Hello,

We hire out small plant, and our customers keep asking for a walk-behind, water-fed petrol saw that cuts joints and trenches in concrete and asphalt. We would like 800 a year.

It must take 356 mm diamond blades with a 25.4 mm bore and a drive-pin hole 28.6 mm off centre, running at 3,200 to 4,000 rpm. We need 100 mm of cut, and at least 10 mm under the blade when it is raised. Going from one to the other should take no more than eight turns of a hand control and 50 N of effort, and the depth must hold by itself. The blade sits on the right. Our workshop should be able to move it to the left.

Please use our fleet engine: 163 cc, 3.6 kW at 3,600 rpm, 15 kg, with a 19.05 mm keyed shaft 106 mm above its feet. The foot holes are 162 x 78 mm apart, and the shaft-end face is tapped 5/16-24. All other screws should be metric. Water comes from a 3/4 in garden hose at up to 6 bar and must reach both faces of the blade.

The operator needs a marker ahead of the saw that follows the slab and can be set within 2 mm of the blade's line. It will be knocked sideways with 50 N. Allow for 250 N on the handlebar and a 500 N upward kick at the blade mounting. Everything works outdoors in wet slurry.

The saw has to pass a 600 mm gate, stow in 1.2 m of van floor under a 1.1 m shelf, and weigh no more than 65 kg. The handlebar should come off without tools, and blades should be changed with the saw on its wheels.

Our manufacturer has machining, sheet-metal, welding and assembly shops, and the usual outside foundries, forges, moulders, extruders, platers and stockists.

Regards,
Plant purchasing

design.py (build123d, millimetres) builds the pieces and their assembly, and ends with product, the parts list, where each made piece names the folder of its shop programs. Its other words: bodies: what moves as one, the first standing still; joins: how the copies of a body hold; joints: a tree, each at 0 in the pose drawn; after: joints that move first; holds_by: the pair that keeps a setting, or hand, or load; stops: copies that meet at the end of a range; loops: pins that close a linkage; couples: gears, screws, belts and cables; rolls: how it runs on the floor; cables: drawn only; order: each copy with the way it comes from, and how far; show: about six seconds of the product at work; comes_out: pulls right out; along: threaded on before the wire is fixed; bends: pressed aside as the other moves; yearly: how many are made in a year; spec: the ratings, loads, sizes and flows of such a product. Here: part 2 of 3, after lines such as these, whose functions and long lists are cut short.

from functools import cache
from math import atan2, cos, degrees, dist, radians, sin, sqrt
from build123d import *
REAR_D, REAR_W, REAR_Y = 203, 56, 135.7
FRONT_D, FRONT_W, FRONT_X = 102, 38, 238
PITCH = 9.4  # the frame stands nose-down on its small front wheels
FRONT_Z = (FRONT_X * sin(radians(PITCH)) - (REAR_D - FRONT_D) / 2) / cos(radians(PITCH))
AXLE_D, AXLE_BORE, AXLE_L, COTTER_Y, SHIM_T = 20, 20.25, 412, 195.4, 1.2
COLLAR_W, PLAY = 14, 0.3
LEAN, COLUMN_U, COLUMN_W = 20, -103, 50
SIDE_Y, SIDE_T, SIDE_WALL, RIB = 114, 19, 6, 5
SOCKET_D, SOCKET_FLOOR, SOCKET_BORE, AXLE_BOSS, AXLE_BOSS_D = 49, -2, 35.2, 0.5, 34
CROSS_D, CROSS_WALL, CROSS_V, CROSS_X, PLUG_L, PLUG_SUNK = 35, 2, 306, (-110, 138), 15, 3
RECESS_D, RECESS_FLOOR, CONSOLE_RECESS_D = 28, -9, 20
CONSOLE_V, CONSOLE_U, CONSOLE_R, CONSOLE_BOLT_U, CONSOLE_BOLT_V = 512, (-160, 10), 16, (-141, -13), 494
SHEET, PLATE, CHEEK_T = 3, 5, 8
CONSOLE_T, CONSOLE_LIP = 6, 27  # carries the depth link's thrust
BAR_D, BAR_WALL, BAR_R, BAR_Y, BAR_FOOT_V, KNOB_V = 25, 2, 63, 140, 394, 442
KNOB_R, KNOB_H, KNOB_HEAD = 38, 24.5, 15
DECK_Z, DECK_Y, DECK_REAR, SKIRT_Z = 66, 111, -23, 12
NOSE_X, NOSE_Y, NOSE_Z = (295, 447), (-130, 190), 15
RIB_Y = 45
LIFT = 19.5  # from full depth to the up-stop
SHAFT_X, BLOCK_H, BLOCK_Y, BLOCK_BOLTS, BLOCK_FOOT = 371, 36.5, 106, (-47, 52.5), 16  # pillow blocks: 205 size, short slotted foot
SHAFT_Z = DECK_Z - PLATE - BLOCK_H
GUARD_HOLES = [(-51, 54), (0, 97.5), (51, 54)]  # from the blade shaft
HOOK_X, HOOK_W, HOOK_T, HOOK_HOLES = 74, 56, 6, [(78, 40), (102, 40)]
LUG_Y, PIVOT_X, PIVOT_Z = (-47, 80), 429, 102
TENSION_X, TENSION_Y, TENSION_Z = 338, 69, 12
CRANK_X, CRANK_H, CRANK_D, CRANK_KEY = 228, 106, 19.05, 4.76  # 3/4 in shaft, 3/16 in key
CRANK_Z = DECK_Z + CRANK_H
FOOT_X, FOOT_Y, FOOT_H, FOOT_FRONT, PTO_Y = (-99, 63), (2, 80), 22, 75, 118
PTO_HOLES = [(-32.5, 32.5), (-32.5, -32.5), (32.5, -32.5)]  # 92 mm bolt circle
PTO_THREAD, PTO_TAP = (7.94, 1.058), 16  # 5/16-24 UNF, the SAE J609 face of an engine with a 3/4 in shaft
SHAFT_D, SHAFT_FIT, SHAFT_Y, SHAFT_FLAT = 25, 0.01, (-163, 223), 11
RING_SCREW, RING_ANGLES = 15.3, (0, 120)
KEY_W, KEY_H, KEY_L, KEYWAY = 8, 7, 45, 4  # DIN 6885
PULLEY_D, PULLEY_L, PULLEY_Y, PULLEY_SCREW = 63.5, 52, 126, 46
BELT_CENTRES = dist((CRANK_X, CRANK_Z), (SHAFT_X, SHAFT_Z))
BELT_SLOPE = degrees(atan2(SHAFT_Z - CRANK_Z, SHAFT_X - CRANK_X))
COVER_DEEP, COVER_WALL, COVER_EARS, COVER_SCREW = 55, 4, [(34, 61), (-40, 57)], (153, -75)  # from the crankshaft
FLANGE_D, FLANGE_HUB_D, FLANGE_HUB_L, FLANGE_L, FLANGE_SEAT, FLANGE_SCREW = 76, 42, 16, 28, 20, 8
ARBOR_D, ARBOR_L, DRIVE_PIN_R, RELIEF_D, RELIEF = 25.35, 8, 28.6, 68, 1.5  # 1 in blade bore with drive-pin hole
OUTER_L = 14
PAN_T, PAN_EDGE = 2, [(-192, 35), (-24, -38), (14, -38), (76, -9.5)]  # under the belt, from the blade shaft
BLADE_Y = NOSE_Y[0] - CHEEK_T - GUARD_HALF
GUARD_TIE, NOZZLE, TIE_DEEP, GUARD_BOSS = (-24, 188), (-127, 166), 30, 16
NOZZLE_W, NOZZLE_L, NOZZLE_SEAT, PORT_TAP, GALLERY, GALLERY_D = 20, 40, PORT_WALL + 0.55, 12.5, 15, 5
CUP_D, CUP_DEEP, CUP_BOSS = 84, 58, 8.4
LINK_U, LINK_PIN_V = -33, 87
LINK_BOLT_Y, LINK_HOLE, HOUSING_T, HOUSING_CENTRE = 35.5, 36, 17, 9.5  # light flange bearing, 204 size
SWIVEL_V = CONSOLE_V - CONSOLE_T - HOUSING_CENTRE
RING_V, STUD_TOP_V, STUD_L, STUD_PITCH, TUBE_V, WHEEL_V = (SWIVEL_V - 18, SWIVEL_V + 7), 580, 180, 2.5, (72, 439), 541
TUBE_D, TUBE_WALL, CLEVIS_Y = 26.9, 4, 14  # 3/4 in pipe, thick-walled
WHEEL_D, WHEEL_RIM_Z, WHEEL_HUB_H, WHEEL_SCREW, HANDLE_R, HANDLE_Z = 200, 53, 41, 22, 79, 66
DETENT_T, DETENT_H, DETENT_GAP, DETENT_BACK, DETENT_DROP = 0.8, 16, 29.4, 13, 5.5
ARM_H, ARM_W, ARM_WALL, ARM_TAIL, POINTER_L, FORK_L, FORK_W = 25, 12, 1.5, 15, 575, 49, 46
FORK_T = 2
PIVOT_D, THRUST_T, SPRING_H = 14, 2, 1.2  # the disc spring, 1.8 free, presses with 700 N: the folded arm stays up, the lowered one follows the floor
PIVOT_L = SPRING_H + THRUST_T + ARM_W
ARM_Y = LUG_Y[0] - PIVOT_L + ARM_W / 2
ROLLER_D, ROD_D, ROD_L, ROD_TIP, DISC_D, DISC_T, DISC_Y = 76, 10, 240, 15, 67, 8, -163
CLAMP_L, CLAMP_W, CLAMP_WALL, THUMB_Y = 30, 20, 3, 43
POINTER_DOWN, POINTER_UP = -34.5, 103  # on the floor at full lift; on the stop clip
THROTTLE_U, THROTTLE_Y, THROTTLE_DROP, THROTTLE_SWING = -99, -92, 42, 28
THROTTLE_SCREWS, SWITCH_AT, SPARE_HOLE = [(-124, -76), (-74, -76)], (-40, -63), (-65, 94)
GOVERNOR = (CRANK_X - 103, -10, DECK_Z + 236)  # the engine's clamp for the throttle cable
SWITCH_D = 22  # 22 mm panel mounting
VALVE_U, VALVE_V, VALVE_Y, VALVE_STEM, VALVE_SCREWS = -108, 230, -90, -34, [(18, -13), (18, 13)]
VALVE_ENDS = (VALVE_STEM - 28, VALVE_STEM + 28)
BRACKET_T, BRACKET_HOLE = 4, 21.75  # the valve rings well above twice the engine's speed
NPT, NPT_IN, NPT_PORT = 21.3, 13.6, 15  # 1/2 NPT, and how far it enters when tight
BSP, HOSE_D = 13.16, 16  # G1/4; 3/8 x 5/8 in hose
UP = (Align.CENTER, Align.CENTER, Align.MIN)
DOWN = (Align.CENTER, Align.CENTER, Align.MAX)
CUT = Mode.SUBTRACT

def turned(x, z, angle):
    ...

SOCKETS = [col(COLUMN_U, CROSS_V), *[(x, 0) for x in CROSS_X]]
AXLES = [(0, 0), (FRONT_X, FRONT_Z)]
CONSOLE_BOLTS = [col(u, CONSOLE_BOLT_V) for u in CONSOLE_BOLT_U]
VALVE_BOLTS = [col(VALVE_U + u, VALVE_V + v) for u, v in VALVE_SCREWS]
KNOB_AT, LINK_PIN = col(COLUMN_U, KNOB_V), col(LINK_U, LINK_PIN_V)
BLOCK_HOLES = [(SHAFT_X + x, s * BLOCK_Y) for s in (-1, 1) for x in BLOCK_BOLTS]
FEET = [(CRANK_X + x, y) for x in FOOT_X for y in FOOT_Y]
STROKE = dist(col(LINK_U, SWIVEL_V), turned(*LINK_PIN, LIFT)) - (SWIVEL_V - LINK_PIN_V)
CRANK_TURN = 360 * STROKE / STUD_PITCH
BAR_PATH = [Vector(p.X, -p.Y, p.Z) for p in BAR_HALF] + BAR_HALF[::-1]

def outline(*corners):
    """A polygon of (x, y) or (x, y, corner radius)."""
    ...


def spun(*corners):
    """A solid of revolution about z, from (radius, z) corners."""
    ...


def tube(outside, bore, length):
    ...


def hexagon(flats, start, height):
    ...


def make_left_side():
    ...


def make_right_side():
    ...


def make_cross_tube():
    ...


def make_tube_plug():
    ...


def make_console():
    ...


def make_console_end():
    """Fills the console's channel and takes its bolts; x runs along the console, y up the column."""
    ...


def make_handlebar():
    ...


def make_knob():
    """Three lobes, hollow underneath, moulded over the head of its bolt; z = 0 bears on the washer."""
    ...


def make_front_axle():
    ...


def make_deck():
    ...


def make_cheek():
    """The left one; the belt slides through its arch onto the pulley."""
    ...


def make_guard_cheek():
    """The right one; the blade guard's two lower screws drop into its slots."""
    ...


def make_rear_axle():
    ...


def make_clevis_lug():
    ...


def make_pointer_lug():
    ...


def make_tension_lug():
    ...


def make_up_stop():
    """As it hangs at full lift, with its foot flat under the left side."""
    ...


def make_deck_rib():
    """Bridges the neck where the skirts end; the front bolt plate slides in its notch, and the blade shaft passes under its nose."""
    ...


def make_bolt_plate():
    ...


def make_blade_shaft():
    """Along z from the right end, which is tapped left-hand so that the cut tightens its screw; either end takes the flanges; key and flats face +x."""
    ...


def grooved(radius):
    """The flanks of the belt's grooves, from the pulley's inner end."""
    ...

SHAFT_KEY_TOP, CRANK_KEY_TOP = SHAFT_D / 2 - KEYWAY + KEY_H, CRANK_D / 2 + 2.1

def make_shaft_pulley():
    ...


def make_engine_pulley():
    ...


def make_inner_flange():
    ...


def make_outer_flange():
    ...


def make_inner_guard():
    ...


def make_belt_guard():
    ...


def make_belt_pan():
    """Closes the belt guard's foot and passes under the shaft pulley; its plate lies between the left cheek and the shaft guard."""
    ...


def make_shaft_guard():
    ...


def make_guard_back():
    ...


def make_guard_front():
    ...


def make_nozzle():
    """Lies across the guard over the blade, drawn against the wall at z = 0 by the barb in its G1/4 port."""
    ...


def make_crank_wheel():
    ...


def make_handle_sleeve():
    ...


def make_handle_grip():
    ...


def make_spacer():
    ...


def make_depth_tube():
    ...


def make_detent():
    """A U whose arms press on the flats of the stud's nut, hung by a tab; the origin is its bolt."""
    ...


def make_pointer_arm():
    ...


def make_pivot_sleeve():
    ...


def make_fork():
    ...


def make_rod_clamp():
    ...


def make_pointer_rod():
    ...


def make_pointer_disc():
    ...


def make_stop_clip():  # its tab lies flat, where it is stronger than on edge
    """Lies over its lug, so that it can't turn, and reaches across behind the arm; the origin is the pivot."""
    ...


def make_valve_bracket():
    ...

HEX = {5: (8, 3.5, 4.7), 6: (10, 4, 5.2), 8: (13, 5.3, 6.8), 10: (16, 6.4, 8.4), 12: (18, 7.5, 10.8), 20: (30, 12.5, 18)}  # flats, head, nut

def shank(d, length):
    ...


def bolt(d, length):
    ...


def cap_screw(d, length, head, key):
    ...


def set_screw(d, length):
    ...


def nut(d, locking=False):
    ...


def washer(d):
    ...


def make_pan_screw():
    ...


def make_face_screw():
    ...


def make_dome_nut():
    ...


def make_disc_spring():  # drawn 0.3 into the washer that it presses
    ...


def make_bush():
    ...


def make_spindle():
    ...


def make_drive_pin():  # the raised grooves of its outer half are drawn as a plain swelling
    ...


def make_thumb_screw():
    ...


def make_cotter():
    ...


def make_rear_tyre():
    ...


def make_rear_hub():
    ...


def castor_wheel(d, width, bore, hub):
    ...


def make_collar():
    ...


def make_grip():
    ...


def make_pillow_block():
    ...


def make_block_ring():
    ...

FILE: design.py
def make_link_housing():
    with BuildPart() as part:
        with BuildSketch(Plane.XY.offset(HOUSING_CENTRE)):
            add(outline((0, -52, 9.5), (37, 0, 30), (0, 52, 9.5), (-37, 0, 30)))
        extrude(amount=-HOUSING_T)
        chamfer(part.edges().group_by(Axis.Z)[-1], 2)
        with GridLocations(0, 2 * LINK_BOLT_Y, 1, 2):
            Hole(9 / 2)
        Sphere(23.6, mode=CUT)
    return part.part

def make_link_outer_ring():
    return (Sphere(23.5) & Cylinder(25, 14)) - Cylinder(14.05, 16) - Cylinder(17.05, 8.1)


def make_link_inner_ring():
    low, high = (v - SWIVEL_V for v in RING_V)
    return spun((10.05, low), (14, low), (14, -4), (17, -4), (17, 4), (14, 4), (14, high), (10.05, high))


def make_belt():
    r, ribs = PULLEY_D / 2 + 0.05, grooved(PULLEY_D / 2 + 0.05)
    loop = SlotCenterToCenter(BELT_CENTRES, 2 * r).wire().moved(Pos(BELT_CENTRES / 2, 0))
    with BuildPart() as part:
        with BuildSketch(Plane.YZ):
            add(outline(*ribs, (r + 2.5, ribs[-1][1]), (r + 2.5, ribs[0][1])))
        sweep(path=loop)
    return part.part


def block(x, y, z, corner=0, bevel=0):
    """A box between two x, two y and two z, with round upright corners and a bevelled top."""
    with BuildPart() as part:
        with Locations((sum(x) / 2, sum(y) / 2, sum(z) / 2)):
            Box(x[1] - x[0], y[1] - y[0], z[1] - z[0])
        if corner:
            fillet(part.edges().filter_by(Axis.Z), corner)
        if bevel:
            chamfer(part.edges().group_by(Axis.Z)[-1], bevel)
    return part.part


def make_engine():  # outside only, with its drain hose rigid
    """From the deck, under the crankshaft."""
    with BuildPart() as part:
        add(block((-114, FOOT_FRONT), (-14, 108), (0, FOOT_H)))
        with BuildSketch(Plane.XZ.offset(-105)):  # crankcase
            with Locations((0, CRANK_H)):
                Circle(84)
                with PolarLocations(82, 6, -20, 84):
                    Circle(7)
            add(outline((-75, 10), (48, 10), (48, 190), (-75, 190)))
        extrude(amount=131)
        add(block((-43, 43), (100, PTO_Y), (CRANK_H - 43, CRANK_H + 43)))
        with Locations(Pos(0, 35, CRANK_H) * Rot(0, -65, 0)):  # finned cylinder and valve cover
            add([block((-36, 36), (-38, 38), (60, 222), 14, 8), *[block((-48, 48), (-50, 50), (z, z + 5), 14) for z in range(100, 190, 14)]])
        with BuildSketch(Plane.XZ.offset(25)):  # fan cover
            with Locations((0, CRANK_H)):
                Circle(107)
            add(outline((-134, 197, 6), (0, 197), (0, 60), (-112, 100), (-134, 135, 15)))
            Rectangle(300, 12, mode=CUT)
        extrude(amount=63)
        with Locations(Pos(0, 0, CRANK_H) * Rot(90, 0, 0)):  # recoil starter
            add(spun((0, 80), (90, 80), (89, 92), (70, 137, 9), (0, 137)))
        with BuildSketch(Plane.XY.offset(102)):  # starter grip
            add(outline((-60, -121), (-132, -121, 14), (-146, -140, 3), (-158, -140, 4), (-158, -84, 4), (-146, -84, 3), (-132, -103, 14), (-60, -103)))
        extrude(amount=16)
        with BuildSketch(Plane.YZ.offset(70)):  # blanked switch hole
            with Locations((-48, 170)):
                SlotOverall(56, 35)
        extrude(amount=36)
        with Locations(Pos(106, -59, 170) * Rot(0, 90, 0)):
            Cylinder(11, 3)
        for sizes in (((170, 193, 203), (196, 219, 262)), ((196, 219, 266), (176, 199, 317), (164, 187, 324))):  # tank
            for length, width, z in sizes:
                with BuildSketch(Plane((18, 1, z))):
                    RectangleRounded(length, width, length / 2 - 63)
            loft(ruled=True)
        add([block((-85, 121), (-113.5, 115.5), (262, 266), 40), *[block((50, 95), (y - 8, y + 8), (178, 206), 7.9) for y in (-15, 86)]])
        with BuildSketch(Plane((15, 0, 320))):  # filler cap
            Circle(36)
            with PolarLocations(38, 8):
                Circle(5, mode=CUT)
        extrude(amount=20)
        add([block((-234, -109), (-113, -17), (240, 319), 17, 9), block((-218, -128), (-106, -20), (157, 245), 15), block((-178, -154), (-95, -71), (112, 160), 11.9)])  # air cleaner, carburettor
        with Locations((-172, -66, 319)):
            add([spun((0, 0), (24, 0), (19, 9), (7, 9), (7, 15), (0, 15)), block((-19, 19), (-3, 3), (8, 15))])
        add([block((-298, -230), (-88, -36), (240, 284), 25), block((-298, -246), (-88, -36), (182, 242), 25.9)])  # cyclone and its inlet
        with BuildSketch(Plane.XZ.offset(70)):
            add(outline((-306, 248), (-262, 248), (-247, 215), (-294, 215)))
        extrude(amount=33)
        add(block((-253, -115), (26, 144), (205, 329), 14, 10))  # muffler
        with Locations(Vector(GOVERNOR) - (CRANK_X, 0, DECK_Z)):  # governor's bracket
            add(block((0, 16), (-8, 8), (-42, 6)))
        with Locations(Pos(58, 88, 54) * Rot(0, 60, 0)):  # oil filler
            Cylinder(13, 44, align=UP)
            add(block((-12.5, 12.5), (-3, 3), (43, 58)))
        with Locations(Pos(FOOT_FRONT, 47, 11) * Rot(0, 90, 0)):  # oil drain hose and its hanger
            add([spun((0, 0), (8, 0), (8, 26), (6.5, 26), (6.5, 137), (8, 137), (8, 160), (0, 160)), hexagon(14, 160, 25)])
        with BuildSketch(Plane((105, 47, 29), (0, 0, 1), (1, 0, 0))):
            SlotOverall(56, 24)
            with Locations((13, 0)):
                Circle(9, mode=CUT)
        extrude(amount=1.5)
        with Locations(*[(x, y, FOOT_H) for x in FOOT_X for y in FOOT_Y]):
            Hole(9 / 2, FOOT_H)
        with Locations(Pos(0, PTO_Y, CRANK_H) * Rot(90, 0, 0)):
            Cylinder(CRANK_D / 2 + 0.03, 30, align=UP, mode=CUT)
            with Locations((0, 0, 30)):
                Cylinder(15.05, 10.1, mode=CUT)
            with Locations(*PTO_HOLES):
                Cylinder(PTO_THREAD[0] / 2, PTO_TAP, align=UP, mode=CUT)
    return part.part


def make_crankshaft():
    end, r = PULLEY_Y + PULLEY_L - PTO_Y, CRANK_D / 2 - 0.015
    return spun((0, -35), (15, -35), (15, -25), (r, -25), (r, end), (0, end)) - block((CRANK_KEY_TOP - CRANK_KEY, 12), (-CRANK_KEY / 2, CRANK_KEY / 2), (end - KEY_L, end))


def make_throttle_head():
    top = THROTTLE_DROP - CONSOLE_T
    body = block((-32, 32), (3, 25), (top - 2, top)) + block((-26, 26), (3, 5), (-26, top)) + Rot(90, 0, 0) * spun((0, -3), (4, -3), (4, 1.6), (8, 1.6), (8, 5), (0, 5))
    return body - [Pos(u - THROTTLE_U, y - THROTTLE_Y, top) * Cylinder(2.75, 8) for u, y in THROTTLE_SCREWS]


def make_throttle_lever():
    return block((-5, 5), (-1.5, 1.5), (-20, 72)) + Rot(90, 0, 0) * (Pos(0, 0, 0.7 - 2.2) * Cylinder(10, 3, align=UP)) - Rot(90, 0, 0) * Cylinder(4.05, 9)


def make_throttle_knob():
    return extrude(Plane.XZ * outline((-7.5, 60, 2), (7.5, 60, 2), (6.5, 74), (2.5, 86, 2), (-2.5, 86, 2), (-6.5, 74)), 14, both=True) - block((-4.98, 4.98), (-1.48, 1.48), (59, 72))


def make_switch_body():
    r = SWITCH_D / 2
    return spun((0, -24), (9, -24), (9, -14), (r, -14), (r, 0), (14, 0), (14, 3), (3.05, 3), (3.05, -5), (5, -5), (5, -8), (0, -8)) + block((-9, 9), (-24, -10), (0, 3), 6)


def make_switch_knob():
    return spun((0, -7.9), (4.9, -7.9), (4.9, -5.1), (3, -5.1), (3, 3.1), (12.5, 3.1), (11.5, 13), (0, 13)) + block((-2.5, 2.5), (-11, 11), (12, 20), 2)


def make_valve_body():
    body = hexagon(26, VALVE_ENDS[0], 14) + hexagon(26, VALVE_ENDS[1] - 14, 14) + Pos(0, 0, VALVE_STEM) * (Cylinder(14, 30) + Rot(-90, 0, 0) * Cylinder(8, 24, align=UP))
    ports = [Pos(0, 0, z) * Cylinder(NPT / 2, 2 * NPT_PORT) for z in VALVE_ENDS]
    return body - ports - Pos(0, 0, VALVE_STEM) * (Sphere(11.05) + Cylinder(6, 40) + Rot(-90, 0, 0) * Cylinder(4.05, 25, align=UP))


def make_valve_lever():
    lever = extrude(Plane.ZY * outline((9, 24.2), (9, 27), (-12, 27), (-22, 35), (-90, 35, 1.5), (-90, 30, 1.5), (-22, 30), (-13, 24.2)), 8, both=True)
    return Sphere(11) + Rot(-90, 0, 0) * (Cylinder(4, 27, align=UP) + hexagon(11, 27, 5)) + lever - Cylinder(6, 22)


def make_inlet():
    return spun((6, NPT_IN), (NPT / 2, NPT_IN), (NPT / 2, -2), (13, -2), (13, -5), (16, -5), (16, -22), (13.5, -22), (13.5, -11), (6, -11))  # 3/4 NH female


def barb(d, length, flats):
    """For a 3/8 in hose; its thread lies below z = 0."""
    return spun((0, -length), (d / 2, -length), (d / 2, 0), (4.75, 0), (4.75, 22), (5.3, 22), (4.3, 30), (0, 30)) + hexagon(flats, 0, 5) - Cylinder(3.3, 80)


def make_nozzle_plug():
    """Its collar tightens on the nozzle's end."""
    return spun((0, 0), (4.5, 0), (4.5, 2.5, 0.5), (0, 2.5)) + shank(6, 5) - hexagon(3, -0.5, 3)


def make_hose_clamp():
    return tube(HOSE_D + 1.6, HOSE_D, 9) + Pos(0, HOSE_D / 2 + 4.2, 4.5) * Rot(0, 90, 0) * (Cylinder(4, 14) + hexagon(7, -11, 4))


# ---------------------------------------------------------------- places

def right(x, y, z):
    """Local z to the right (-y), local x and y as in the side view."""
    return Pos(x, y, z) * Rot(90, 0, 0)


def left(x, y, z):
    return Pos(x, y, z) * Rot(-90, 0, 0)


def outward(points, y):
    """Places at both sides, right first, with local z pointing out."""
    return [right(x, -y, z) for x, z in points] + [left(x, y, z) for x, z in points]


def up(z):
    return Pos(0, 0, z)


FLIP, RADIAL = Rot(180, 0, 0), Rot(0, 90, 0)
STANCE = Pos(0, 0, REAR_D / 2) * Rot(0, PITCH, 0)
COLUMN = Rot(0, -LEAN, 0)
CONSOLE, LINK = COLUMN * up(CONSOLE_V), COLUMN * Pos(LINK_U, 0)
WHEEL = LINK * up(WHEEL_V)
HANDLE = WHEEL * Pos(HANDLE_R, 0, HANDLE_Z)
LINK_BOLTS = [CONSOLE * Pos(LINK_U, s * LINK_BOLT_Y) for s in (-1, 1)]
LINK_NUTS = [p * up(-CONSOLE_T - HOUSING_T) for p in LINK_BOLTS]
DETENT = LINK_NUTS[0] * up(-HEX[8][2])
KNOBS = [p * Rot(0, 0, a) for p, a in zip(outward([KNOB_AT], BAR_Y + BAR_D / 2), (0, 25))]
GRIPS = [COLUMN * Plane(a + (b - a) * 0.6, z_dir=b - a).location for a, b in ((BAR_PATH[2], BAR_PATH[3]), (BAR_PATH[5], BAR_PATH[4]))]
CONSOLE_SEATS, FRAME_SEATS = outward(CONSOLE_BOLTS, SIDE_Y - RECESS_FLOOR), outward(SOCKETS, SIDE_Y - RECESS_FLOOR)
BUSHES = outward(AXLES[:1], SIDE_Y - AXLE_BOSS)
CONSOLE_INSIDE = [p * FLIP for p in outward(CONSOLE_BOLTS, SIDE_Y - CONSOLE_T)]
FRONT_Y = SIDE_Y - AXLE_BOSS - 2 * PLAY - COLLAR_W - FRONT_W / 2
COLLARS = [p for y in (FRONT_Y + FRONT_W / 2 + PLAY, FRONT_Y - FRONT_W / 2 - PLAY - COLLAR_W) for p in outward(AXLES[1:], y)]
HOOK_BOLTS = [left(x, DECK_Y, z) for x, z in HOOK_HOLES]
ENGINE_BOLTS, BLOCK_SEATS = ([Pos(x, y, DECK_Z) for x, y in holes] for holes in (FEET, BLOCK_HOLES))
BLOCK_UNDER = [p * up(-PLATE - BLOCK_FOOT) * FLIP for p in BLOCK_SEATS]
TENSION = Pos(TENSION_X, TENSION_Y, DECK_Z + TENSION_Z) * Plane.YZ.location
RINGS = [left(SHAFT_X, -BLOCK_Y, SHAFT_Z), right(SHAFT_X, BLOCK_Y, SHAFT_Z) * Rot(0, 0, -RING_ANGLES[1])]

RING_SCREWS = [p * Rot(0, 0, a) * Pos((SHAFT_D - SHAFT_FIT) / 2 + 6, 0, RING_SCREW) * RADIAL for p in RINGS for a in RING_ANGLES]
SHAFT_PULLEY, ENGINE_PULLEY = left(SHAFT_X, PULLEY_Y, SHAFT_Z), left(CRANK_X, PULLEY_Y, CRANK_Z)
PULLEY_SCREWS = [p * Rot(0, 0, a) * Pos(r + 16, 0, PULLEY_SCREW) * RADIAL for p, key, d in ((SHAFT_PULLEY, SHAFT_KEY_TOP, SHAFT_D - SHAFT_FIT), (ENGINE_PULLEY, CRANK_KEY_TOP, CRANK_D - 0.03)) for a, r in ((0, key), (90, d / 2))]
FLANGE, SHAFT_END = right(SHAFT_X, SHAFT_Y[0] + FLANGE_SEAT, SHAFT_Z), left(SHAFT_X, SHAFT_Y[1], SHAFT_Z)
COVER, CUP, GUARD = right(CRANK_X, PTO_Y + SHEET, CRANK_Z), right(SHAFT_X, NOSE_Y[1] + CHEEK_T + PAN_T, SHAFT_Z), right(SHAFT_X, BLADE_Y, SHAFT_Z)
GUARD_SEATS = [left(SHAFT_X + x, NOSE_Y[0], SHAFT_Z + z) for x, z in GUARD_HOLES]
SPOUT = GUARD * Pos(*NOZZLE) * Rot(0, -90, 0)

SPRAY = SPOUT * up(-NOZZLE_SEAT)
PIVOT, ARM = left(PIVOT_X, LUG_Y[0], PIVOT_Z), Pos(PIVOT_X, ARM_Y, PIVOT_Z)
FORK = ARM * Pos(POINTER_L, 0)
DISC, THUMB = FORK * right(0, DISC_Y, 0), FORK * Pos(ROD_D / 2 + 12, THUMB_Y) * RADIAL
THROTTLE, SWITCH = CONSOLE * Pos(THROTTLE_U, THROTTLE_Y, -THROTTLE_DROP), CONSOLE * Pos(*SWITCH_AT)
VALVE = COLUMN * Pos(VALVE_U, VALVE_Y, VALVE_V) * Plane.YZ.location
BARB_L = BRACKET_T - VALVE_ENDS[1] + NPT_IN
VALVE_SEATS = [left(x, BRACKET_T - SIDE_Y, z) for x, z in VALVE_BOLTS]

if __name__ == "__main__":
    assembly = Compound(children=[
        right(0, SIDE_Y, 0) * make_left_side(),  # Left side-1
        left(0, -SIDE_Y, 0) * make_right_side(),  # Right side-1
        *[p * make_bush() for p in BUSHES],  # Pivot bush
        *[right(x, SIDE_Y - SOCKET_FLOOR, z) * make_cross_tube() for x, z in SOCKETS],  # Cross tube
        *[p * make_tube_plug() for p in outward(SOCKETS, SIDE_Y - SOCKET_FLOOR - PLUG_SUNK - PLUG_L)],  # Tube plug
        *[p * washer(8) for p in FRAME_SEATS],  # Frame washer
        *[p * up(1.6) * bolt(8, 30) for p in FRAME_SEATS],  # Frame bolt with thread lock
        CONSOLE * make_console(),  # Console-1
        *[COLUMN * right(0, y, 0) * make_console_end() for y in (CONSOLE_T - SIDE_Y, SIDE_Y)],  # Console end
        *[p * washer(8) for p in CONSOLE_SEATS],  # Console washer
        *[p * up(1.6) * bolt(8, 30) for p in CONSOLE_SEATS],  # Console bolt
        *[p * nut(8, True) for p in CONSOLE_INSIDE],  # Console nut
        COLUMN * make_handlebar(),  # Handlebar-1
        *[p * make_grip() for p in GRIPS],  # Foam grip
        *[p * washer(10) for p in KNOBS],  # Knob washer
        *[p * up(2) * make_knob() for p in KNOBS],  # Knob
        *[p * up(2 + KNOB_HEAD) * bolt(10, 55) for p in KNOBS],  # Knob bolt
        right(FRONT_X, SIDE_Y + SIDE_T, FRONT_Z) * make_front_axle(),  # Front axle-1
        *[p * castor_wheel(FRONT_D, FRONT_W, AXLE_BORE, FRONT_W) for p in outward(AXLES[1:], FRONT_Y)],  # Front wheel
        *[p * make_collar() for p in COLLARS],  # Collar
        *[p * Pos(AXLE_D / 2 + 8, 0, COLLAR_W / 2) * RADIAL * set_screw(6, 8) for p in COLLARS],  # Collar screw with thread lock
        *[p * make_rear_tyre() for p in outward(AXLES[:1], REAR_Y)],  # Rear tyre
        *[p * make_rear_hub() for p in outward(AXLES[:1], REAR_Y)],  # Rear hub
        *[p * tube(32, 20.3, SHIM_T) for y in (SIDE_Y + SIDE_T, SIDE_Y + SIDE_T + SHIM_T, REAR_Y + REAR_W + PLAY) for p in outward(AXLES[:1], y)],  # Wheel shim
        *[right(0, s * COTTER_Y, 0) * make_cotter() for s in (-1, 1)],  # Split pin
        make_deck(),  # Deck-1
        right(0, 0, 0) * make_rear_axle(),  # Rear axle-1
        right(SHAFT_X, NOSE_Y[1] + CHEEK_T, SHAFT_Z) * make_cheek(),  # Cheek-1
        right(SHAFT_X, NOSE_Y[0], SHAFT_Z) * make_guard_cheek(),  # Guard cheek-1
        *[right(0, y, 0) * make_deck_rib() for y in (-RIB_Y, RIB_Y + PLATE)],  # Deck rib
        *[right(0, y, 0) * make_clevis_lug() for y in (-CLEVIS_Y, CLEVIS_Y + PLATE)],  # Clevis lug
        *[right(PIVOT_X, y + PLATE, PIVOT_Z) * make_pointer_lug() for y in LUG_Y],  # Pointer lug
        TENSION * make_tension_lug(),  # Tension lug-1
        TENSION * up(CHEEK_T) * nut(8),  # Tension nut-1
        TENSION * up(CRANK_X + FOOT_FRONT + 70 - TENSION_X) * bolt(8, 70),  # Tension bolt-1
        Rot(0, LIFT, 0) * make_up_stop(),  # Up-stop-1
        *[p * bolt(8, 25) for p in HOOK_BOLTS],  # Up-stop bolt
        *[p * up(-PLATE - HOOK_T) * FLIP * nut(8, True) for p in HOOK_BOLTS],  # Up-stop nut
        Pos(CRANK_X, 0, DECK_Z) * make_engine(),  # Engine-1
        left(CRANK_X, PTO_Y, CRANK_Z) * make_crankshaft(),  # Crankshaft-1
        *[Pos(CRANK_X + x, 0, DECK_Z - 2 * PLATE) * make_bolt_plate() for x in FOOT_X],  # Bolt plate
        *[p * up(-2 * PLATE) * FLIP * bolt(8, 45) for p in ENGINE_BOLTS],  # Engine bolt
        *[p * up(FOOT_H) * washer(8) for p in ENGINE_BOLTS],  # Engine washer
        *[p * up(FOOT_H + 1.6) * nut(8, True) for p in ENGINE_BOLTS],  # Engine nut
        left(SHAFT_X, SHAFT_Y[0], SHAFT_Z) * make_blade_shaft(),  # Blade shaft-1
        *[right(SHAFT_X, s * BLOCK_Y, SHAFT_Z) * make_pillow_block() for s in (-1, 1)],  # Pillow block
        *[p * make_block_ring() for p in RINGS],  # Pillow block ring
        *[p * set_screw(6, 6) for p in RING_SCREWS],  # Ring screw with thread lock
        *[p * washer(10) for p in BLOCK_SEATS + BLOCK_UNDER],  # Block washer
        *[p * up(2) * bolt(10, 40) for p in BLOCK_SEATS],  # Block bolt
        *[p * up(2) * nut(10, True) for p in BLOCK_UNDER],  # Block nut
        SHAFT_PULLEY * make_shaft_pulley(),  # Shaft pulley-1
        SHAFT_PULLEY * Pos(SHAFT_KEY_TOP, 0, PULLEY_L - KEY_L / 2) * Plane.ZY.location * extrude(SlotOverall(KEY_L, KEY_W), KEY_H),  # Shaft key-1
        ENGINE_PULLEY * make_engine_pulley(),  # Engine pulley-1
        ENGINE_PULLEY * Pos(CRANK_KEY_TOP - CRANK_KEY / 2, 0, PULLEY_L) * Box(CRANK_KEY, CRANK_KEY, KEY_L, align=DOWN),  # Engine key-1
        *[p * set_screw(8, 16) for p in PULLEY_SCREWS],  # Pulley screw with thread lock
        ENGINE_PULLEY * Rot(0, 0, -BELT_SLOPE) * make_belt(),  # Belt-1
        FLANGE * make_inner_flange(),  # Inner flange-1
        FLANGE * Pos(SHAFT_FLAT + 10, 0, FLANGE_SCREW) * RADIAL * set_screw(8, 10),  # Flange screw with thread lock-1
        FLANGE * up(FLANGE_L) * make_outer_flange(),  # Outer flange-1
        FLANGE * Pos(-DRIVE_PIN_R, 0, FLANGE_L - 8) * make_drive_pin(),  # Drive pin-1
        *[p * washer(12) for p in (FLANGE * up(FLANGE_L + OUTER_L), SHAFT_END)],  # Shaft washer
        FLANGE * up(FLANGE_L + OUTER_L + 2.5) * bolt(12, 40),  # Blade screw-1
        SHAFT_END * up(2.5) * bolt(12, 40),  # Shaft end screw with thread lock-1
        COVER * make_inner_guard(),  # Inner guard-1
        *[COVER * Pos(p) * FLIP * make_face_screw() for p in PTO_HOLES],  # Inner guard screw with thread lock
        *[COVER * Pos(*p, SHEET) * FLIP * spun((0, 0), (3, 0), (3, 14.4), (2.4, 15), (0, 15)) for p in COVER_EARS],  # Guard stud
        COVER * make_belt_guard(),  # Belt guard-1
        *[COVER * Pos(*p, -COVER_WALL) * FLIP * nut(6, True) for p in COVER_EARS],  # Belt guard nut
        COVER * Pos(*COVER_SCREW, SHEET) * washer(6),  # Belt guard washer-1
        COVER * Pos(*COVER_SCREW, SHEET + 1.6) * bolt(6, 16),  # Belt guard screw with thread lock-1
        CUP * make_belt_pan(),  # Belt pan-1
        CUP * make_shaft_guard(),  # Shaft guard-1
        *[CUP * Pos(*p, -CUP_BOSS) * FLIP * washer(8) for p in GUARD_HOLES],  # Shaft guard washer
        *[CUP * Pos(*p, -CUP_BOSS - 1.6) * FLIP * bolt(8, 20) for p in GUARD_HOLES],  # Shaft guard screw with thread lock
        GUARD * make_guard_back(),  # Blade guard back-1
        GUARD * FLIP * make_guard_front(),  # Blade guard front-1
        GUARD * Pos(*GUARD_TIE, TIE_DEEP) * cap_screw(6, 70, 10, 5),  # Guard tie screw-1
        GUARD * Pos(*GUARD_TIE, -TIE_DEEP) * FLIP * nut(6, True),  # Guard tie nut-1
        *[p * washer(8) for p in GUARD_SEATS],  # Blade guard washer
        *[p * up(1.6) * bolt(8, 25) for p in GUARD_SEATS],  # Blade guard screw with thread lock
        SPRAY * make_nozzle(),  # Water nozzle-1
        SPRAY * Pos(NOZZLE_L / 2, 0, -GALLERY) * RADIAL * make_nozzle_plug(),  # Nozzle plug-1
        SPOUT * barb(BSP, 16, 17),  # Guard barb-1
        LINK * up(SWIVEL_V) * make_link_housing(),  # Flange bearing-1
        LINK * up(SWIVEL_V) * make_link_outer_ring(),  # Bearing outer ring-1
        LINK * up(SWIVEL_V) * make_link_inner_ring(),  # Bearing inner ring-1
        *[p * washer(8) for p in LINK_BOLTS],  # Bearing washer
        *[p * up(1.6) * bolt(8, 45) for p in LINK_BOLTS],  # Bearing bolt
        LINK_NUTS[0] * FLIP * nut(8),  # Detent nut-1
        DETENT * make_detent(),  # Detent spring-1
        *[p * FLIP * nut(8, True) for p in (DETENT * up(-DETENT_T), LINK_NUTS[1])],  # Bearing nut
        LINK * up(STUD_TOP_V) * shank(20, STUD_L),  # Depth stud-1
        LINK * up(RING_V[0] - 18) * Rot(0, 0, 30) * nut(20),  # Stud nut with thread lock-1
        LINK * up(RING_V[1]) * make_spacer(),  # Spacer-1
        WHEEL * make_crank_wheel(),  # Crank wheel-1
        WHEEL * Pos(-22, 0, WHEEL_SCREW) * Rot(0, -90, 0) * set_screw(8, 12),  # Crank screw with thread lock-1
        HANDLE * make_spindle(),  # Handle spindle with thread lock-1
        HANDLE * up(0.3) * make_handle_sleeve(),  # Handle sleeve-1
        HANDLE * up(1.3) * make_handle_grip(),  # Handle grip-1
        LINK * up(TUBE_V[0]) * make_depth_tube(),  # Depth tube-1
        LINK * up(TUBE_V[1]) * nut(20),  # Tube nut-1
        *[p * washer(10) for p in outward([LINK_PIN], CLEVIS_Y + PLATE)],  # Clevis washer
        right(LINK_PIN[0], -CLEVIS_Y - PLATE - 2, LINK_PIN[1]) * bolt(10, 65),  # Clevis bolt-1
        left(LINK_PIN[0], CLEVIS_Y + PLATE + 2, LINK_PIN[1]) * nut(10, True),  # Clevis nut-1
        ARM * make_pointer_arm(),  # Pointer arm-1
        PIVOT * FLIP * make_pivot_sleeve(),  # Pivot sleeve-1
        PIVOT * FLIP * make_disc_spring(),  # Disc spring-1
        PIVOT * FLIP * up(SPRING_H) * tube(28, 14.2, THRUST_T),  # Pointer washer-1
        PIVOT * FLIP * up(PIVOT_L) * washer(10),  # Pivot washer-1
        PIVOT * FLIP * up(PIVOT_L + 2) * bolt(10, 40),  # Pointer bolt-1
        PIVOT * up(PLATE) * washer(10),  # Clip washer-1
        Pos(PIVOT_X, LUG_Y[0] + PLATE + 2, PIVOT_Z) * make_stop_clip(),  # Stop clip-1
        PIVOT * up(PLATE + 2 + SHEET) * nut(10, True),  # Pointer nut-1
        FORK * make_fork(),  # Fork-1
        FORK * Pos(0, (FORK_W + CLAMP_L) / 2) * make_rod_clamp(),  # Rod clamp-1
        FORK * right(0, 0, 0) * castor_wheel(ROLLER_D, 32, 10.3, FORK_W - 2 * FORK_T - 1),  # Pointer roller-1
        DISC * make_pointer_rod(),  # Pointer rod-1
        DISC * make_pointer_disc(),  # Pointer disc-1
        DISC * up(DISC_T) * make_dome_nut(),  # Disc nut with thread lock-1
        FORK * Pos(CLAMP_W / 2, THUMB_Y) * RADIAL * nut(6),  # Thumb nut-1
        THUMB * make_thumb_screw(),  # Thumb screw-1
        THROTTLE * make_throttle_head(),  # Throttle head-1
        THROTTLE * Rot(0, THROTTLE_SWING, 0) * make_throttle_lever(),  # Throttle lever-1
        THROTTLE * Rot(0, THROTTLE_SWING, 0) * make_throttle_knob(),  # Throttle knob-1
        *[CONSOLE * Pos(p) * washer(5) for p in THROTTLE_SCREWS],  # Throttle washer
        *[CONSOLE * Pos(*p, 1) * make_pan_screw() for p in THROTTLE_SCREWS],  # Throttle screw
        *[CONSOLE * Pos(*p, -CONSOLE_T - 2) * FLIP * nut(5, True) for p in THROTTLE_SCREWS],  # Throttle nut
        SWITCH * make_switch_body(),  # Stop switch-1
        SWITCH * (hexagon(26, -CONSOLE_T - 4, 4) - Cylinder(SWITCH_D / 2, 30)),  # Switch nut-1
        SWITCH * make_switch_knob(),  # Switch knob-1
        VALVE * make_valve_bracket(),  # Valve bracket-1
        *[p * washer(6) for p in VALVE_SEATS],  # Bracket washer
        *[p * up(1.6) * bolt(6, 16) for p in VALVE_SEATS],  # Bracket screw with thread lock
        VALVE * up(BRACKET_T) * barb(NPT, BARB_L, 24),  # Hose barb-1
        VALVE * (hexagon(27, -4, 4) - Cylinder(NPT / 2, 9)),  # Barb locknut-1
        VALVE * make_valve_body(),  # Water valve-1
        VALVE * up(VALVE_STEM) * make_valve_lever(),  # Valve lever-1
        VALVE * up(VALVE_ENDS[0]) * make_inlet(),  # Water inlet-1

        *[p * make_hose_clamp() for p in (VALVE * up(13), SPOUT * up(8))],  # Hose clamp
    ]).move(STANCE)

# ---------------------------------------------------------------- product

def at(place):
    """A place on the machine, as a point over the floor."""
    return list((STANCE * place).position)


def way(x, y, z, frame=Location()):
    return list(Plane(STANCE * frame).from_local_coords((x, y, z)) - (STANCE * frame).position)


def each(name, *numbers):
    return [f"{name}-{n}" for n in numbers]


def made(folder, material, finish, **more):
    return {"folder": folder, "material": material, "finish": finish, **more}


def unit(name, material, finish, *threads, **more):
    return {"bought": name, "material": material, "finish": finish, **({"threads": list(threads)} if threads else {}), **more}


def thread(male, d, pitch, start, end):
    return {"male": male, "d": d, "pitch": pitch, "from": list(start), "to": list(end)}


def put(copies, direction=None, travel=60, **more):
    return {"put": [copies] if isinstance(copies, str) else copies, **({"from": direction, "travel": travel} if direction else {}), **more}


def both(name, count=1, travel=60):
    """The right-hand copies come from the right, the left-hand ones from the left."""
    return [put(each(name, *range(1 + k * count, 1 + (k + 1) * count)), side, travel) for k, side in enumerate((RIGHT, LEFT))]


def hinge(name, on, moves, place, axis, **more):
    return {"name": name, "type": "hinge", "on": on, "moves": moves, "at": at(place), "axis": axis, **more}


def control_run(aside=0):
    """Behind and under the upper cross tube, where the air cleaner can't pinch a cable at full lift."""
    return [["frame", at(Pos(-246, aside - 67, 264)), way(0.2, 0.6, -0.77)], ["frame", at(Pos(-190, aside - 25, 221)), way(0.96, 0.2, -0.2)]]


FORE, AFT, LEFT, RIGHT, TOP, UNDER = (way(*d) for d in ((1, 0, 0), (-1, 0, 0), (0, 1, 0), (0, -1, 0), (0, 0, 1), (0, 0, -1)))
ALONG, BACK, RISE, SINK = (way(*d, COLUMN) for d in ((1, 0, 0), (-1, 0, 0), (0, 0, 1), (0, 0, -1)))
STEEL, STRONG, CAST = "mild steel S235", "structural steel S355", "aluminium A356"  # the bent S355 pieces are its cold-forming grade S355MC
PAINT, ZINC, BLACK = "#d5d7d9 paint", "zinc steel", "#303234 plastic"
ENGINE = "petrol engine 163 cc 3.6 kW 3600 rpm, 3/4 in keyed shaft, with cyclone air cleaner and oil drain hose"
PILLOW, FLANGE_UNIT = "pillow block bearing, 205 size, 25 mm bore, 130 long", "self-aligning light two-bolt flange bearing, 204 size, 20 mm bore, bolts 71 apart"
REAR_WHEEL, THROTTLE_UNIT = "wheel 203 x 56, solid ribbed tyre, sealed ball bearings, 20 mm bore", "throttle control with friction lever"
SWITCH_UNIT, VALVE_UNIT = "rotary engine stop switch, sealed, 22 mm panel mounting", "ball valve 1/2 NPT, PTFE seats"
STANDARD = {
    "ISO7089 M5": ["Throttle washer"], "ISO7089 M6": ["Belt guard washer", "Bracket washer"],
    "ISO7089 M8": ["Frame washer", "Console washer", "Engine washer", "Shaft guard washer", "Blade guard washer", "Bearing washer"],
    "ISO7089 M10": ["Knob washer", "Block washer", "Clevis washer", "Pivot washer", "Clip washer"], "ISO7089 M12": ["Shaft washer"],
    "ISO4017 M6x16": ["Belt guard screw with thread lock", "Bracket screw with thread lock"],
    "ISO4017 M8x20": ["Shaft guard screw with thread lock"], "ISO4017 M8x25": ["Up-stop bolt", "Blade guard screw with thread lock"], "ISO4017 M8x30": ["Frame bolt with thread lock", "Console bolt"],
    "ISO4017 M8x45": ["Engine bolt", "Bearing bolt"], "ISO4017 M8x70": ["Tension bolt"],
    "ISO4017 M10x40": ["Block bolt", "Pointer bolt"], "ISO4017 M10x55": ["Knob bolt"], "ISO4017 M12x40": ["Shaft end screw with thread lock"],
    "ISO4762 M6x70": ["Guard tie screw"], "ISO7045 M5x16": ["Throttle screw"], "STUD M6x15": ["Guard stud"],
    "ISO4026 M6x6": ["Ring screw with thread lock"], "ISO4026 M6x8": ["Collar screw with thread lock"], "ISO4026 M8x10": ["Flange screw with thread lock"],
    "ISO4026 M8x12": ["Crank screw with thread lock"], "ISO4026 M8x16": ["Pulley screw with thread lock"], f"ROD M20x{STUD_L}": ["Depth stud"],
    "ISO4032 M6": ["Thumb nut"], "ISO4032 M8": ["Tension nut", "Detent nut"], "ISO4032 M20": ["Stud nut with thread lock", "Tube nut"], "DIN1587 M6": ["Disc nut with thread lock"],
    "ISO7040 M5": ["Throttle nut"], "ISO7040 M6": ["Guard tie nut", "Belt guard nut"], "ISO7040 M8": ["Console nut", "Up-stop nut", "Engine nut", "Bearing nut"],
    "ISO7040 M10": ["Block nut", "Clevis nut", "Pointer nut"],
}
TRUCK_WELDED = ["Rear axle-1", "Tension lug-1", "Cheek-1", "Guard cheek-1", *each("Deck rib", 1, 2), *each("Clevis lug", 1, 2), *each("Pointer lug", 1, 2)]

product = {
    "name": "Walk-behind concrete saw",
    "yearly": 800,
    "pieces": {
        "Left side": made("left_side", CAST, PAINT), "Right side": made("right_side", CAST, PAINT),
        "Cross tube": made("cross_tube", STEEL, PAINT), "Tube plug": made("tube_plug", STEEL, PAINT),
        "Console": made("console", STRONG, PAINT), "Console end": made("console_end", STRONG, PAINT), "Handlebar": made("handlebar", STEEL, PAINT),
        "Knob": made("knob", "PA6-GF30", BLACK), "Front axle": made("front_axle", STEEL, ZINC),
        "Deck": made("deck", STRONG, PAINT), "Deck rib": made("deck_rib", STRONG, PAINT), "Rear axle": made("rear_axle", STRONG, PAINT),
        "Cheek": made("cheek", STEEL, PAINT), "Guard cheek": made("guard_cheek", STEEL, PAINT), "Belt pan": made("belt_pan", STEEL, PAINT),
        "Clevis lug": made("clevis_lug", STRONG, PAINT), "Pointer lug": made("pointer_lug", STRONG, PAINT), "Tension lug": made("tension_lug", STEEL, PAINT),
        "Up-stop": made("up_stop", STRONG, ZINC), "Bolt plate": made("bolt_plate", STEEL, ZINC),
        "Blade shaft": made("blade_shaft", "steel C45", ZINC),
        "Shaft pulley": made("shaft_pulley", "aluminium 6061-T6", "aluminium"), "Engine pulley": made("engine_pulley", "aluminium 6061-T6", "aluminium"),
        "Inner flange": made("inner_flange", "steel C45", ZINC), "Outer flange": made("outer_flange", "steel C45", ZINC),
        "Inner guard": made("inner_guard", STEEL, PAINT), "Belt guard": made("belt_guard", CAST, PAINT), "Shaft guard": made("shaft_guard", CAST, PAINT),
        "Blade guard back": made("guard_back", CAST, PAINT), "Blade guard front": made("guard_front", CAST, PAINT), "Water nozzle": made("nozzle", "brass C360", "brass"),
        "Crank wheel": made("crank_wheel", CAST, "#505356 paint"), "Handle sleeve": made("handle_sleeve", "acetal (POM)", BLACK),
        "Handle grip": made("handle_grip", "rubber EPDM", "#404244 rubber"), "Spacer": made("spacer", STEEL, ZINC), "Depth tube": made("depth_tube", STEEL, ZINC),
        "Detent spring": made("detent", "stainless spring steel 301", "stainless steel", flexible=True),
        "Pointer arm": made("pointer_arm", STEEL, PAINT), "Fork": made("fork", STEEL, PAINT), "Rod clamp": made("rod_clamp", STEEL, PAINT),
        "Pivot sleeve": made("pivot_sleeve", "steel C45", ZINC), "Pointer rod": made("pointer_rod", STEEL, ZINC), "Pointer disc": made("pointer_disc", "acetal (POM)", BLACK),
        "Stop clip": made("stop_clip", STRONG, ZINC), "Valve bracket": made("valve_bracket", "stainless steel 304", "stainless steel"),
        **{name: {"bought": size} for size, names in STANDARD.items() for name in names},
        "Engine": unit(ENGINE, "aluminium", "#b9bcbf paint", *[thread(False, *PTO_THREAD, (x, PTO_Y, CRANK_H + z), (x, PTO_Y - PTO_TAP, CRANK_H + z)) for x, z in PTO_HOLES], grams=15000),
        "Crankshaft": unit(ENGINE, "steel", "steel"),
        "Inner guard screw with thread lock": unit("hexagon bolt 5/16-24 UNF x 5/8 in, grade 5", "steel", ZINC, thread(True, *PTO_THREAD, (0, 0, 0), (0, 0, -PTO_TAP))),
        "Drive pin": unit("grooved pin ISO 8741 8x16", "steel", ZINC),
        "Engine key": unit("square key 3/16 x 3/16 x 1-3/4 in", "steel", "steel"), "Shaft key": unit("parallel key DIN 6885 A 8x7x45", "steel", "steel"),
        "Belt": unit("ribbed belt 16 PJ 610", "rubber", "black rubber"),
        "Pillow block": unit(PILLOW, "cast iron", "#505356 paint"),
        "Pillow block ring": unit(PILLOW, "steel", "steel", *[thread(False, 6, 1, *[(*turned(r, 0, a), RING_SCREW) for r in (SHAFT_D / 2, 17)]) for a in RING_ANGLES]),
        "Blade screw": unit("hexagon bolt M12x40 8.8, left-hand thread", "steel", ZINC, thread(True, 12, 1.75, (0, 0, 0), (0, 0, -40))),
        "Flange bearing": unit(FLANGE_UNIT, "cast iron", "#505356 paint"), "Bearing outer ring": unit(FLANGE_UNIT, "steel", "steel"), "Bearing inner ring": unit(FLANGE_UNIT, "steel", "steel"),
        "Clevis bolt": unit("hexagon bolt with plain shank, ISO 4014 M10x65", "steel", ZINC, thread(True, 10, 1.5, (0, 0, -39), (0, 0, -65))),
        "Handle spindle with thread lock": unit("shoulder screw ISO 7379 12x50, M10", "steel", ZINC, thread(True, 10, 1.5, (0, 0, 0), (0, 0, -16))),
        "Pointer washer": unit("thrust washer 14.2 x 28 x 2", "sintered bronze", "brass"), "Disc spring": unit("disc spring DIN 2093 C 28, 28 x 14.2 x 0.8", "stainless spring steel 301", "stainless steel", flexible=True),
        "Pivot bush": unit("oil-filled flanged bush ISO 2795 20 x 24 x 20", "sintered bronze", "brass"),
        "Thumb screw": unit("thumb screw M6x12", "steel", ZINC, thread(True, 6, 1, (0, 0, 0), (0, 0, -12))),
        "Rear tyre": unit(REAR_WHEEL, "rubber", "#404244 rubber"), "Rear hub": unit(REAR_WHEEL, "PP", "#d5d7d9 plastic"),
        "Front wheel": unit("wheel 102 x 38, urethane on nylon, sealed ball bearings, 20 mm bore", "PA6", BLACK),
        "Pointer roller": unit("wheel 76 x 32, 10 mm plain bore", "PP", "#505356 plastic"),
        "Collar": unit("set collar DIN 705 A 20", "steel", ZINC, thread(False, 6, 1, (AXLE_D / 2, 0, COLLAR_W / 2), (16, 0, COLLAR_W / 2))),
        "Wheel shim": unit("shim ring 20 x 32 x 1.2", "steel", ZINC), "Split pin": unit("split pin ISO 1234 3.2x36", "steel", ZINC, set=True),
        "Foam grip": unit("foam handlebar grip 25 x 33 x 100", "foam", "#404244 rubber"),
        "Throttle head": unit(THROTTLE_UNIT, "steel", ZINC), "Throttle lever": unit(THROTTLE_UNIT, "steel", ZINC), "Throttle knob": unit("push-on paddle knob", "PP", BLACK),
        "Stop switch": unit(SWITCH_UNIT, "PA6", BLACK, thread(True, SWITCH_D, 1, (0, 0, 0), (0, 0, -14))), "Switch knob": unit(SWITCH_UNIT, "PA6", BLACK),
        "Switch nut": unit("serrated panel nut M22x1", "brass", "brass", thread(False, SWITCH_D, 1, (0, 0, -CONSOLE_T), (0, 0, -CONSOLE_T - 4))),
        "Water valve": unit(VALVE_UNIT, "brass", "brass", *[thread(False, NPT, 1.814, (0, 0, z), (0, 0, z + s * NPT_PORT)) for z, s in zip(VALVE_ENDS, (1, -1))]),
        "Valve lever": unit(VALVE_UNIT, "stainless steel", "stainless steel"),
        "Water inlet": unit("hose adapter 1/2 NPT male x 3/4 NH female, with washer", "brass", "brass", thread(True, NPT, 1.814, (0, 0, -2), (0, 0, NPT_IN))),
        "Hose barb": unit("bulkhead hose barb, long thread ending in 1/2 NPT, x 3/8 in", "brass", "brass", thread(True, NPT, 1.814, (0, 0, 0), (0, 0, -BARB_L))),
        "Guard barb": unit("hose barb G1/4 x 16 male x 3/8 in, with thread sealant", "brass", "brass", thread(True, BSP, 1.337, (0, 0, 0), (0, 0, -16))),
        "Nozzle plug": unit("collared socket plug M6x5, with thread sealant", "brass", "brass", thread(True, 6, 1, (0, 0, 0), (0, 0, -5))),
        "Barb locknut": unit("bulkhead locknut 1/2 NPSL", "brass", "brass", thread(False, NPT, 1.814, (0, 0, -4), (0, 0, 0))),
        "Hose clamp": unit("worm-drive hose clamp 12 to 20 mm", "stainless steel", "stainless steel"),
    },
    "bodies": {
        "frame": ["Left side-1", "Right side-1"],
        "truck": ["Deck-1", *TRUCK_WELDED, "Tension nut-1", "Tension bolt-1", "Up-stop-1", "Engine-1", "Belt-1", "Inner guard-1", "Belt guard-1", "Belt guard washer-1",
                  "Belt guard screw with thread lock-1", "Shaft guard-1", "Blade guard back-1", "Blade guard front-1", "Guard tie screw-1", "Guard tie nut-1", "Belt pan-1",
                  "Water nozzle-1", "Nozzle plug-1", "Guard barb-1", "Hose clamp-2", "Pivot sleeve-1", "Pivot washer-1",
                  "Clevis bolt-1", "Clevis nut-1", "Pointer bolt-1", "Pointer washer-1", "Disc spring-1", "Clip washer-1", "Stop clip-1", "Pointer nut-1", *each("Wheel shim", *range(1, 7)),
                  *[c for n in ("Up-stop bolt", "Up-stop nut", "Bolt plate", "Pillow block", "Guard stud", "Belt guard nut", "Clevis washer", "Split pin") for c in each(n, 1, 2)],
                  *[c for n in ("Inner guard screw with thread lock", "Shaft guard washer", "Shaft guard screw with thread lock", "Blade guard washer", "Blade guard screw with thread lock") for c in each(n, 1, 2, 3)],
                  *[c for n in ("Engine bolt", "Engine washer", "Engine nut", "Block bolt", "Block nut") for c in each(n, 1, 2, 3, 4)], *each("Block washer", *range(1, 9))],
        "engine shaft": ["Crankshaft-1", "Engine pulley-1", "Engine key-1", *each("Pulley screw with thread lock", 3, 4)],
        "blade shaft": ["Blade shaft-1", "Shaft pulley-1", "Shaft key-1", "Inner flange-1", "Flange screw with thread lock-1", "Outer flange-1", "Drive pin-1", "Blade screw-1", "Shaft end screw with thread lock-1",
                        *[c for n in ("Pulley screw with thread lock", "Pillow block ring", "Shaft washer") for c in each(n, 1, 2)], *each("Ring screw with thread lock", 1, 2, 3, 4)],
        "swivel": ["Bearing outer ring-1"],
        "crank": ["Crank wheel-1", "Crank screw with thread lock-1", "Handle spindle with thread lock-1", "Depth stud-1", "Stud nut with thread lock-1", "Spacer-1", "Bearing inner ring-1"],
        "crank handle": ["Handle sleeve-1", "Handle grip-1"],
        "depth tube": ["Depth tube-1", "Tube nut-1"],
        "pointer": ["Pointer arm-1", "Fork-1", "Rod clamp-1", "Thumb nut-1"], "roller": ["Pointer roller-1"],
        "pointer rod": ["Pointer rod-1", "Pointer disc-1", "Disc nut with thread lock-1"], "thumb screw": ["Thumb screw-1"],
        **{f"rear wheel {n}": [f"Rear tyre-{n}", f"Rear hub-{n}"] for n in (1, 2)}, **{f"front wheel {n}": [f"Front wheel-{n}"] for n in (1, 2)},
        "throttle": ["Throttle lever-1", "Throttle knob-1"], "switch": ["Switch knob-1"], "valve": ["Valve lever-1"],
    },
    "joins": [  # all welds are MIG fillets, the axle's inside the skirts, but for the TIG seam of the blade guard
        *[["Deck-1", copy, "weld"] for copy in TRUCK_WELDED], *[["Rear axle-1", lug, "weld"] for lug in each("Clevis lug", 1, 2)],
        *[[f"Tube plug-{n + k}", f"Cross tube-{n}", "weld"] for n in (1, 2, 3) for k in (0, 3)],
        *[[end, "Console-1", "weld"] for end in each("Console end", 1, 2)],  # from inside, stopping short of the nuts
        ["Tube nut-1", "Depth tube-1", "weld"],  # on a threaded mandrel that centres it on the tube's guide
        ["Fork-1", "Pointer arm-1", "weld"], ["Rod clamp-1", "Fork-1", "weld"],
        ["Thumb nut-1", "Rod clamp-1", "weld"],  # the clamp's own wall is too thin to tap
        ["Blade guard front-1", "Blade guard back-1", "weld"], ["Drive pin-1", "Outer flange-1", "press"],
        ["Pivot bush-1", "Right side-1", "press"], ["Pivot bush-2", "Left side-1", "press"],
        ["Handle grip-1", "Handle sleeve-1", "press"], ["Throttle knob-1", "Throttle lever-1", "press"],  # the lever's tip is barbed
        *[join for n in (1, 2) for join in ([f"Knob-{n}", f"Knob bolt-{n}", "overmould"], [f"Foam grip-{n}", "Handlebar-1", "press"], [f"Guard stud-{n}", "Inner guard-1", "press"],
                                            [f"Split pin-{n}", "Rear axle-1", "stake"])],  # the split pins' legs are spread, not peened
    ],
    "joints": [
        hinge("swivel", "frame", "swivel", LINK * up(SWIVEL_V), LEFT, range=[0, 3.7]),
        hinge("crank", "swivel", "crank", LINK * up(SWIVEL_V), RISE, range=[0, CRANK_TURN], holds_by=["Detent spring-1", "Stud nut with thread lock-1"]),  # the thread, greased with molybdenum paste, locks itself too
        {"name": "link", "type": "slide", "on": "swivel", "moves": "depth tube", "at": at(LINK * up(TUBE_V[1])), "axis": SINK, "range": [0, STROKE]},
        hinge("lift", "frame", "truck", Location(), RIGHT, range=[0, LIFT]),
        hinge("handle", "crank", "crank handle", HANDLE, RISE),
        hinge("engine", "truck", "engine shaft", ENGINE_PULLEY, LEFT), hinge("blade", "truck", "blade shaft", SHAFT_PULLEY, LEFT),
        hinge("pointer", "truck", "pointer", ARM, RIGHT, range=[POINTER_DOWN, POINTER_UP], after={"crank": CRANK_TURN}, holds_by=["Pointer washer-1", "Pointer arm-1"]),
        # friction keeps the pointer folded; lowered, it sinks until its roller is on the floor. It lifts at any depth; its range is given for full lift
        hinge("roller", "pointer", "roller", FORK, LEFT),
        {"name": "thumb screw", "type": "screw", "on": "pointer", "moves": "thumb screw", "at": at(THUMB), "axis": FORE, "pitch": 1, "range": [0, 3700], "comes_out": True},
        {"name": "reach", "type": "turn-slide", "on": "pointer", "moves": "pointer rod", "at": at(FORK), "axis": LEFT, "range": [-30, -DISC_Y - FORK_W / 2], "comes_out": True,
         "after": {"thumb screw": 360}, "holds_by": ["Thumb screw-1", "Pointer rod-1"]},
        *[hinge(f"rear wheel {n + 1}", "truck", f"rear wheel {n + 1}", p, LEFT) for n, p in enumerate(outward(AXLES[:1], REAR_Y + REAR_W / 2))],
        *[hinge(f"front wheel {n + 1}", "frame", f"front wheel {n + 1}", p, LEFT) for n, p in enumerate(outward(AXLES[1:], FRONT_Y))],
        hinge("throttle", "frame", "throttle", THROTTLE, LEFT, range=[-2 * THROTTLE_SWING, 0], holds_by=["Throttle lever-1", "Throttle head-1"]),
        hinge("switch", "frame", "switch", SWITCH, RISE, range=[0, 90], holds_by=["Switch knob-1", "Stop switch-1"]),
        hinge("valve", "frame", "valve", VALVE * up(VALVE_STEM), SINK, range=[0, 90], holds_by=["Valve lever-1", "Water valve-1"]),
    ],
    "stops": [{"joint": "lift", "at": 0, "between": ["Deck-1", "Left side-1"]}, {"joint": "lift", "at": LIFT, "between": ["Up-stop-1", "Left side-1"]},
              {"joint": "pointer", "at": POINTER_UP, "between": ["Pointer arm-1", "Stop clip-1"]}],
    "loops": [{"between": ["depth tube", "truck"], "at": at(LINK * up(LINK_PIN_V)), "axis": LEFT}],
    "couples": [{"follows": "link", "drive": "crank", "ratio": STUD_PITCH / 360, "between": ["Tube nut-1", "Depth stud-1"]},
                {"follows": "blade", "drive": "engine", "between": ["Shaft pulley-1", "Engine pulley-1"], "belt": "Belt-1"}],
    "bends": [["Detent spring-1", "Stud nut with thread lock-1"]],
    "rolls": {"along": [1, 0, 0], "wheels": [*[[f"rear wheel {n}", f"Rear tyre-{n}"] for n in (1, 2)], *[[f"front wheel {n}", f"Front wheel-{n}"] for n in (1, 2)], ["roller", "Pointer roller-1"]]},
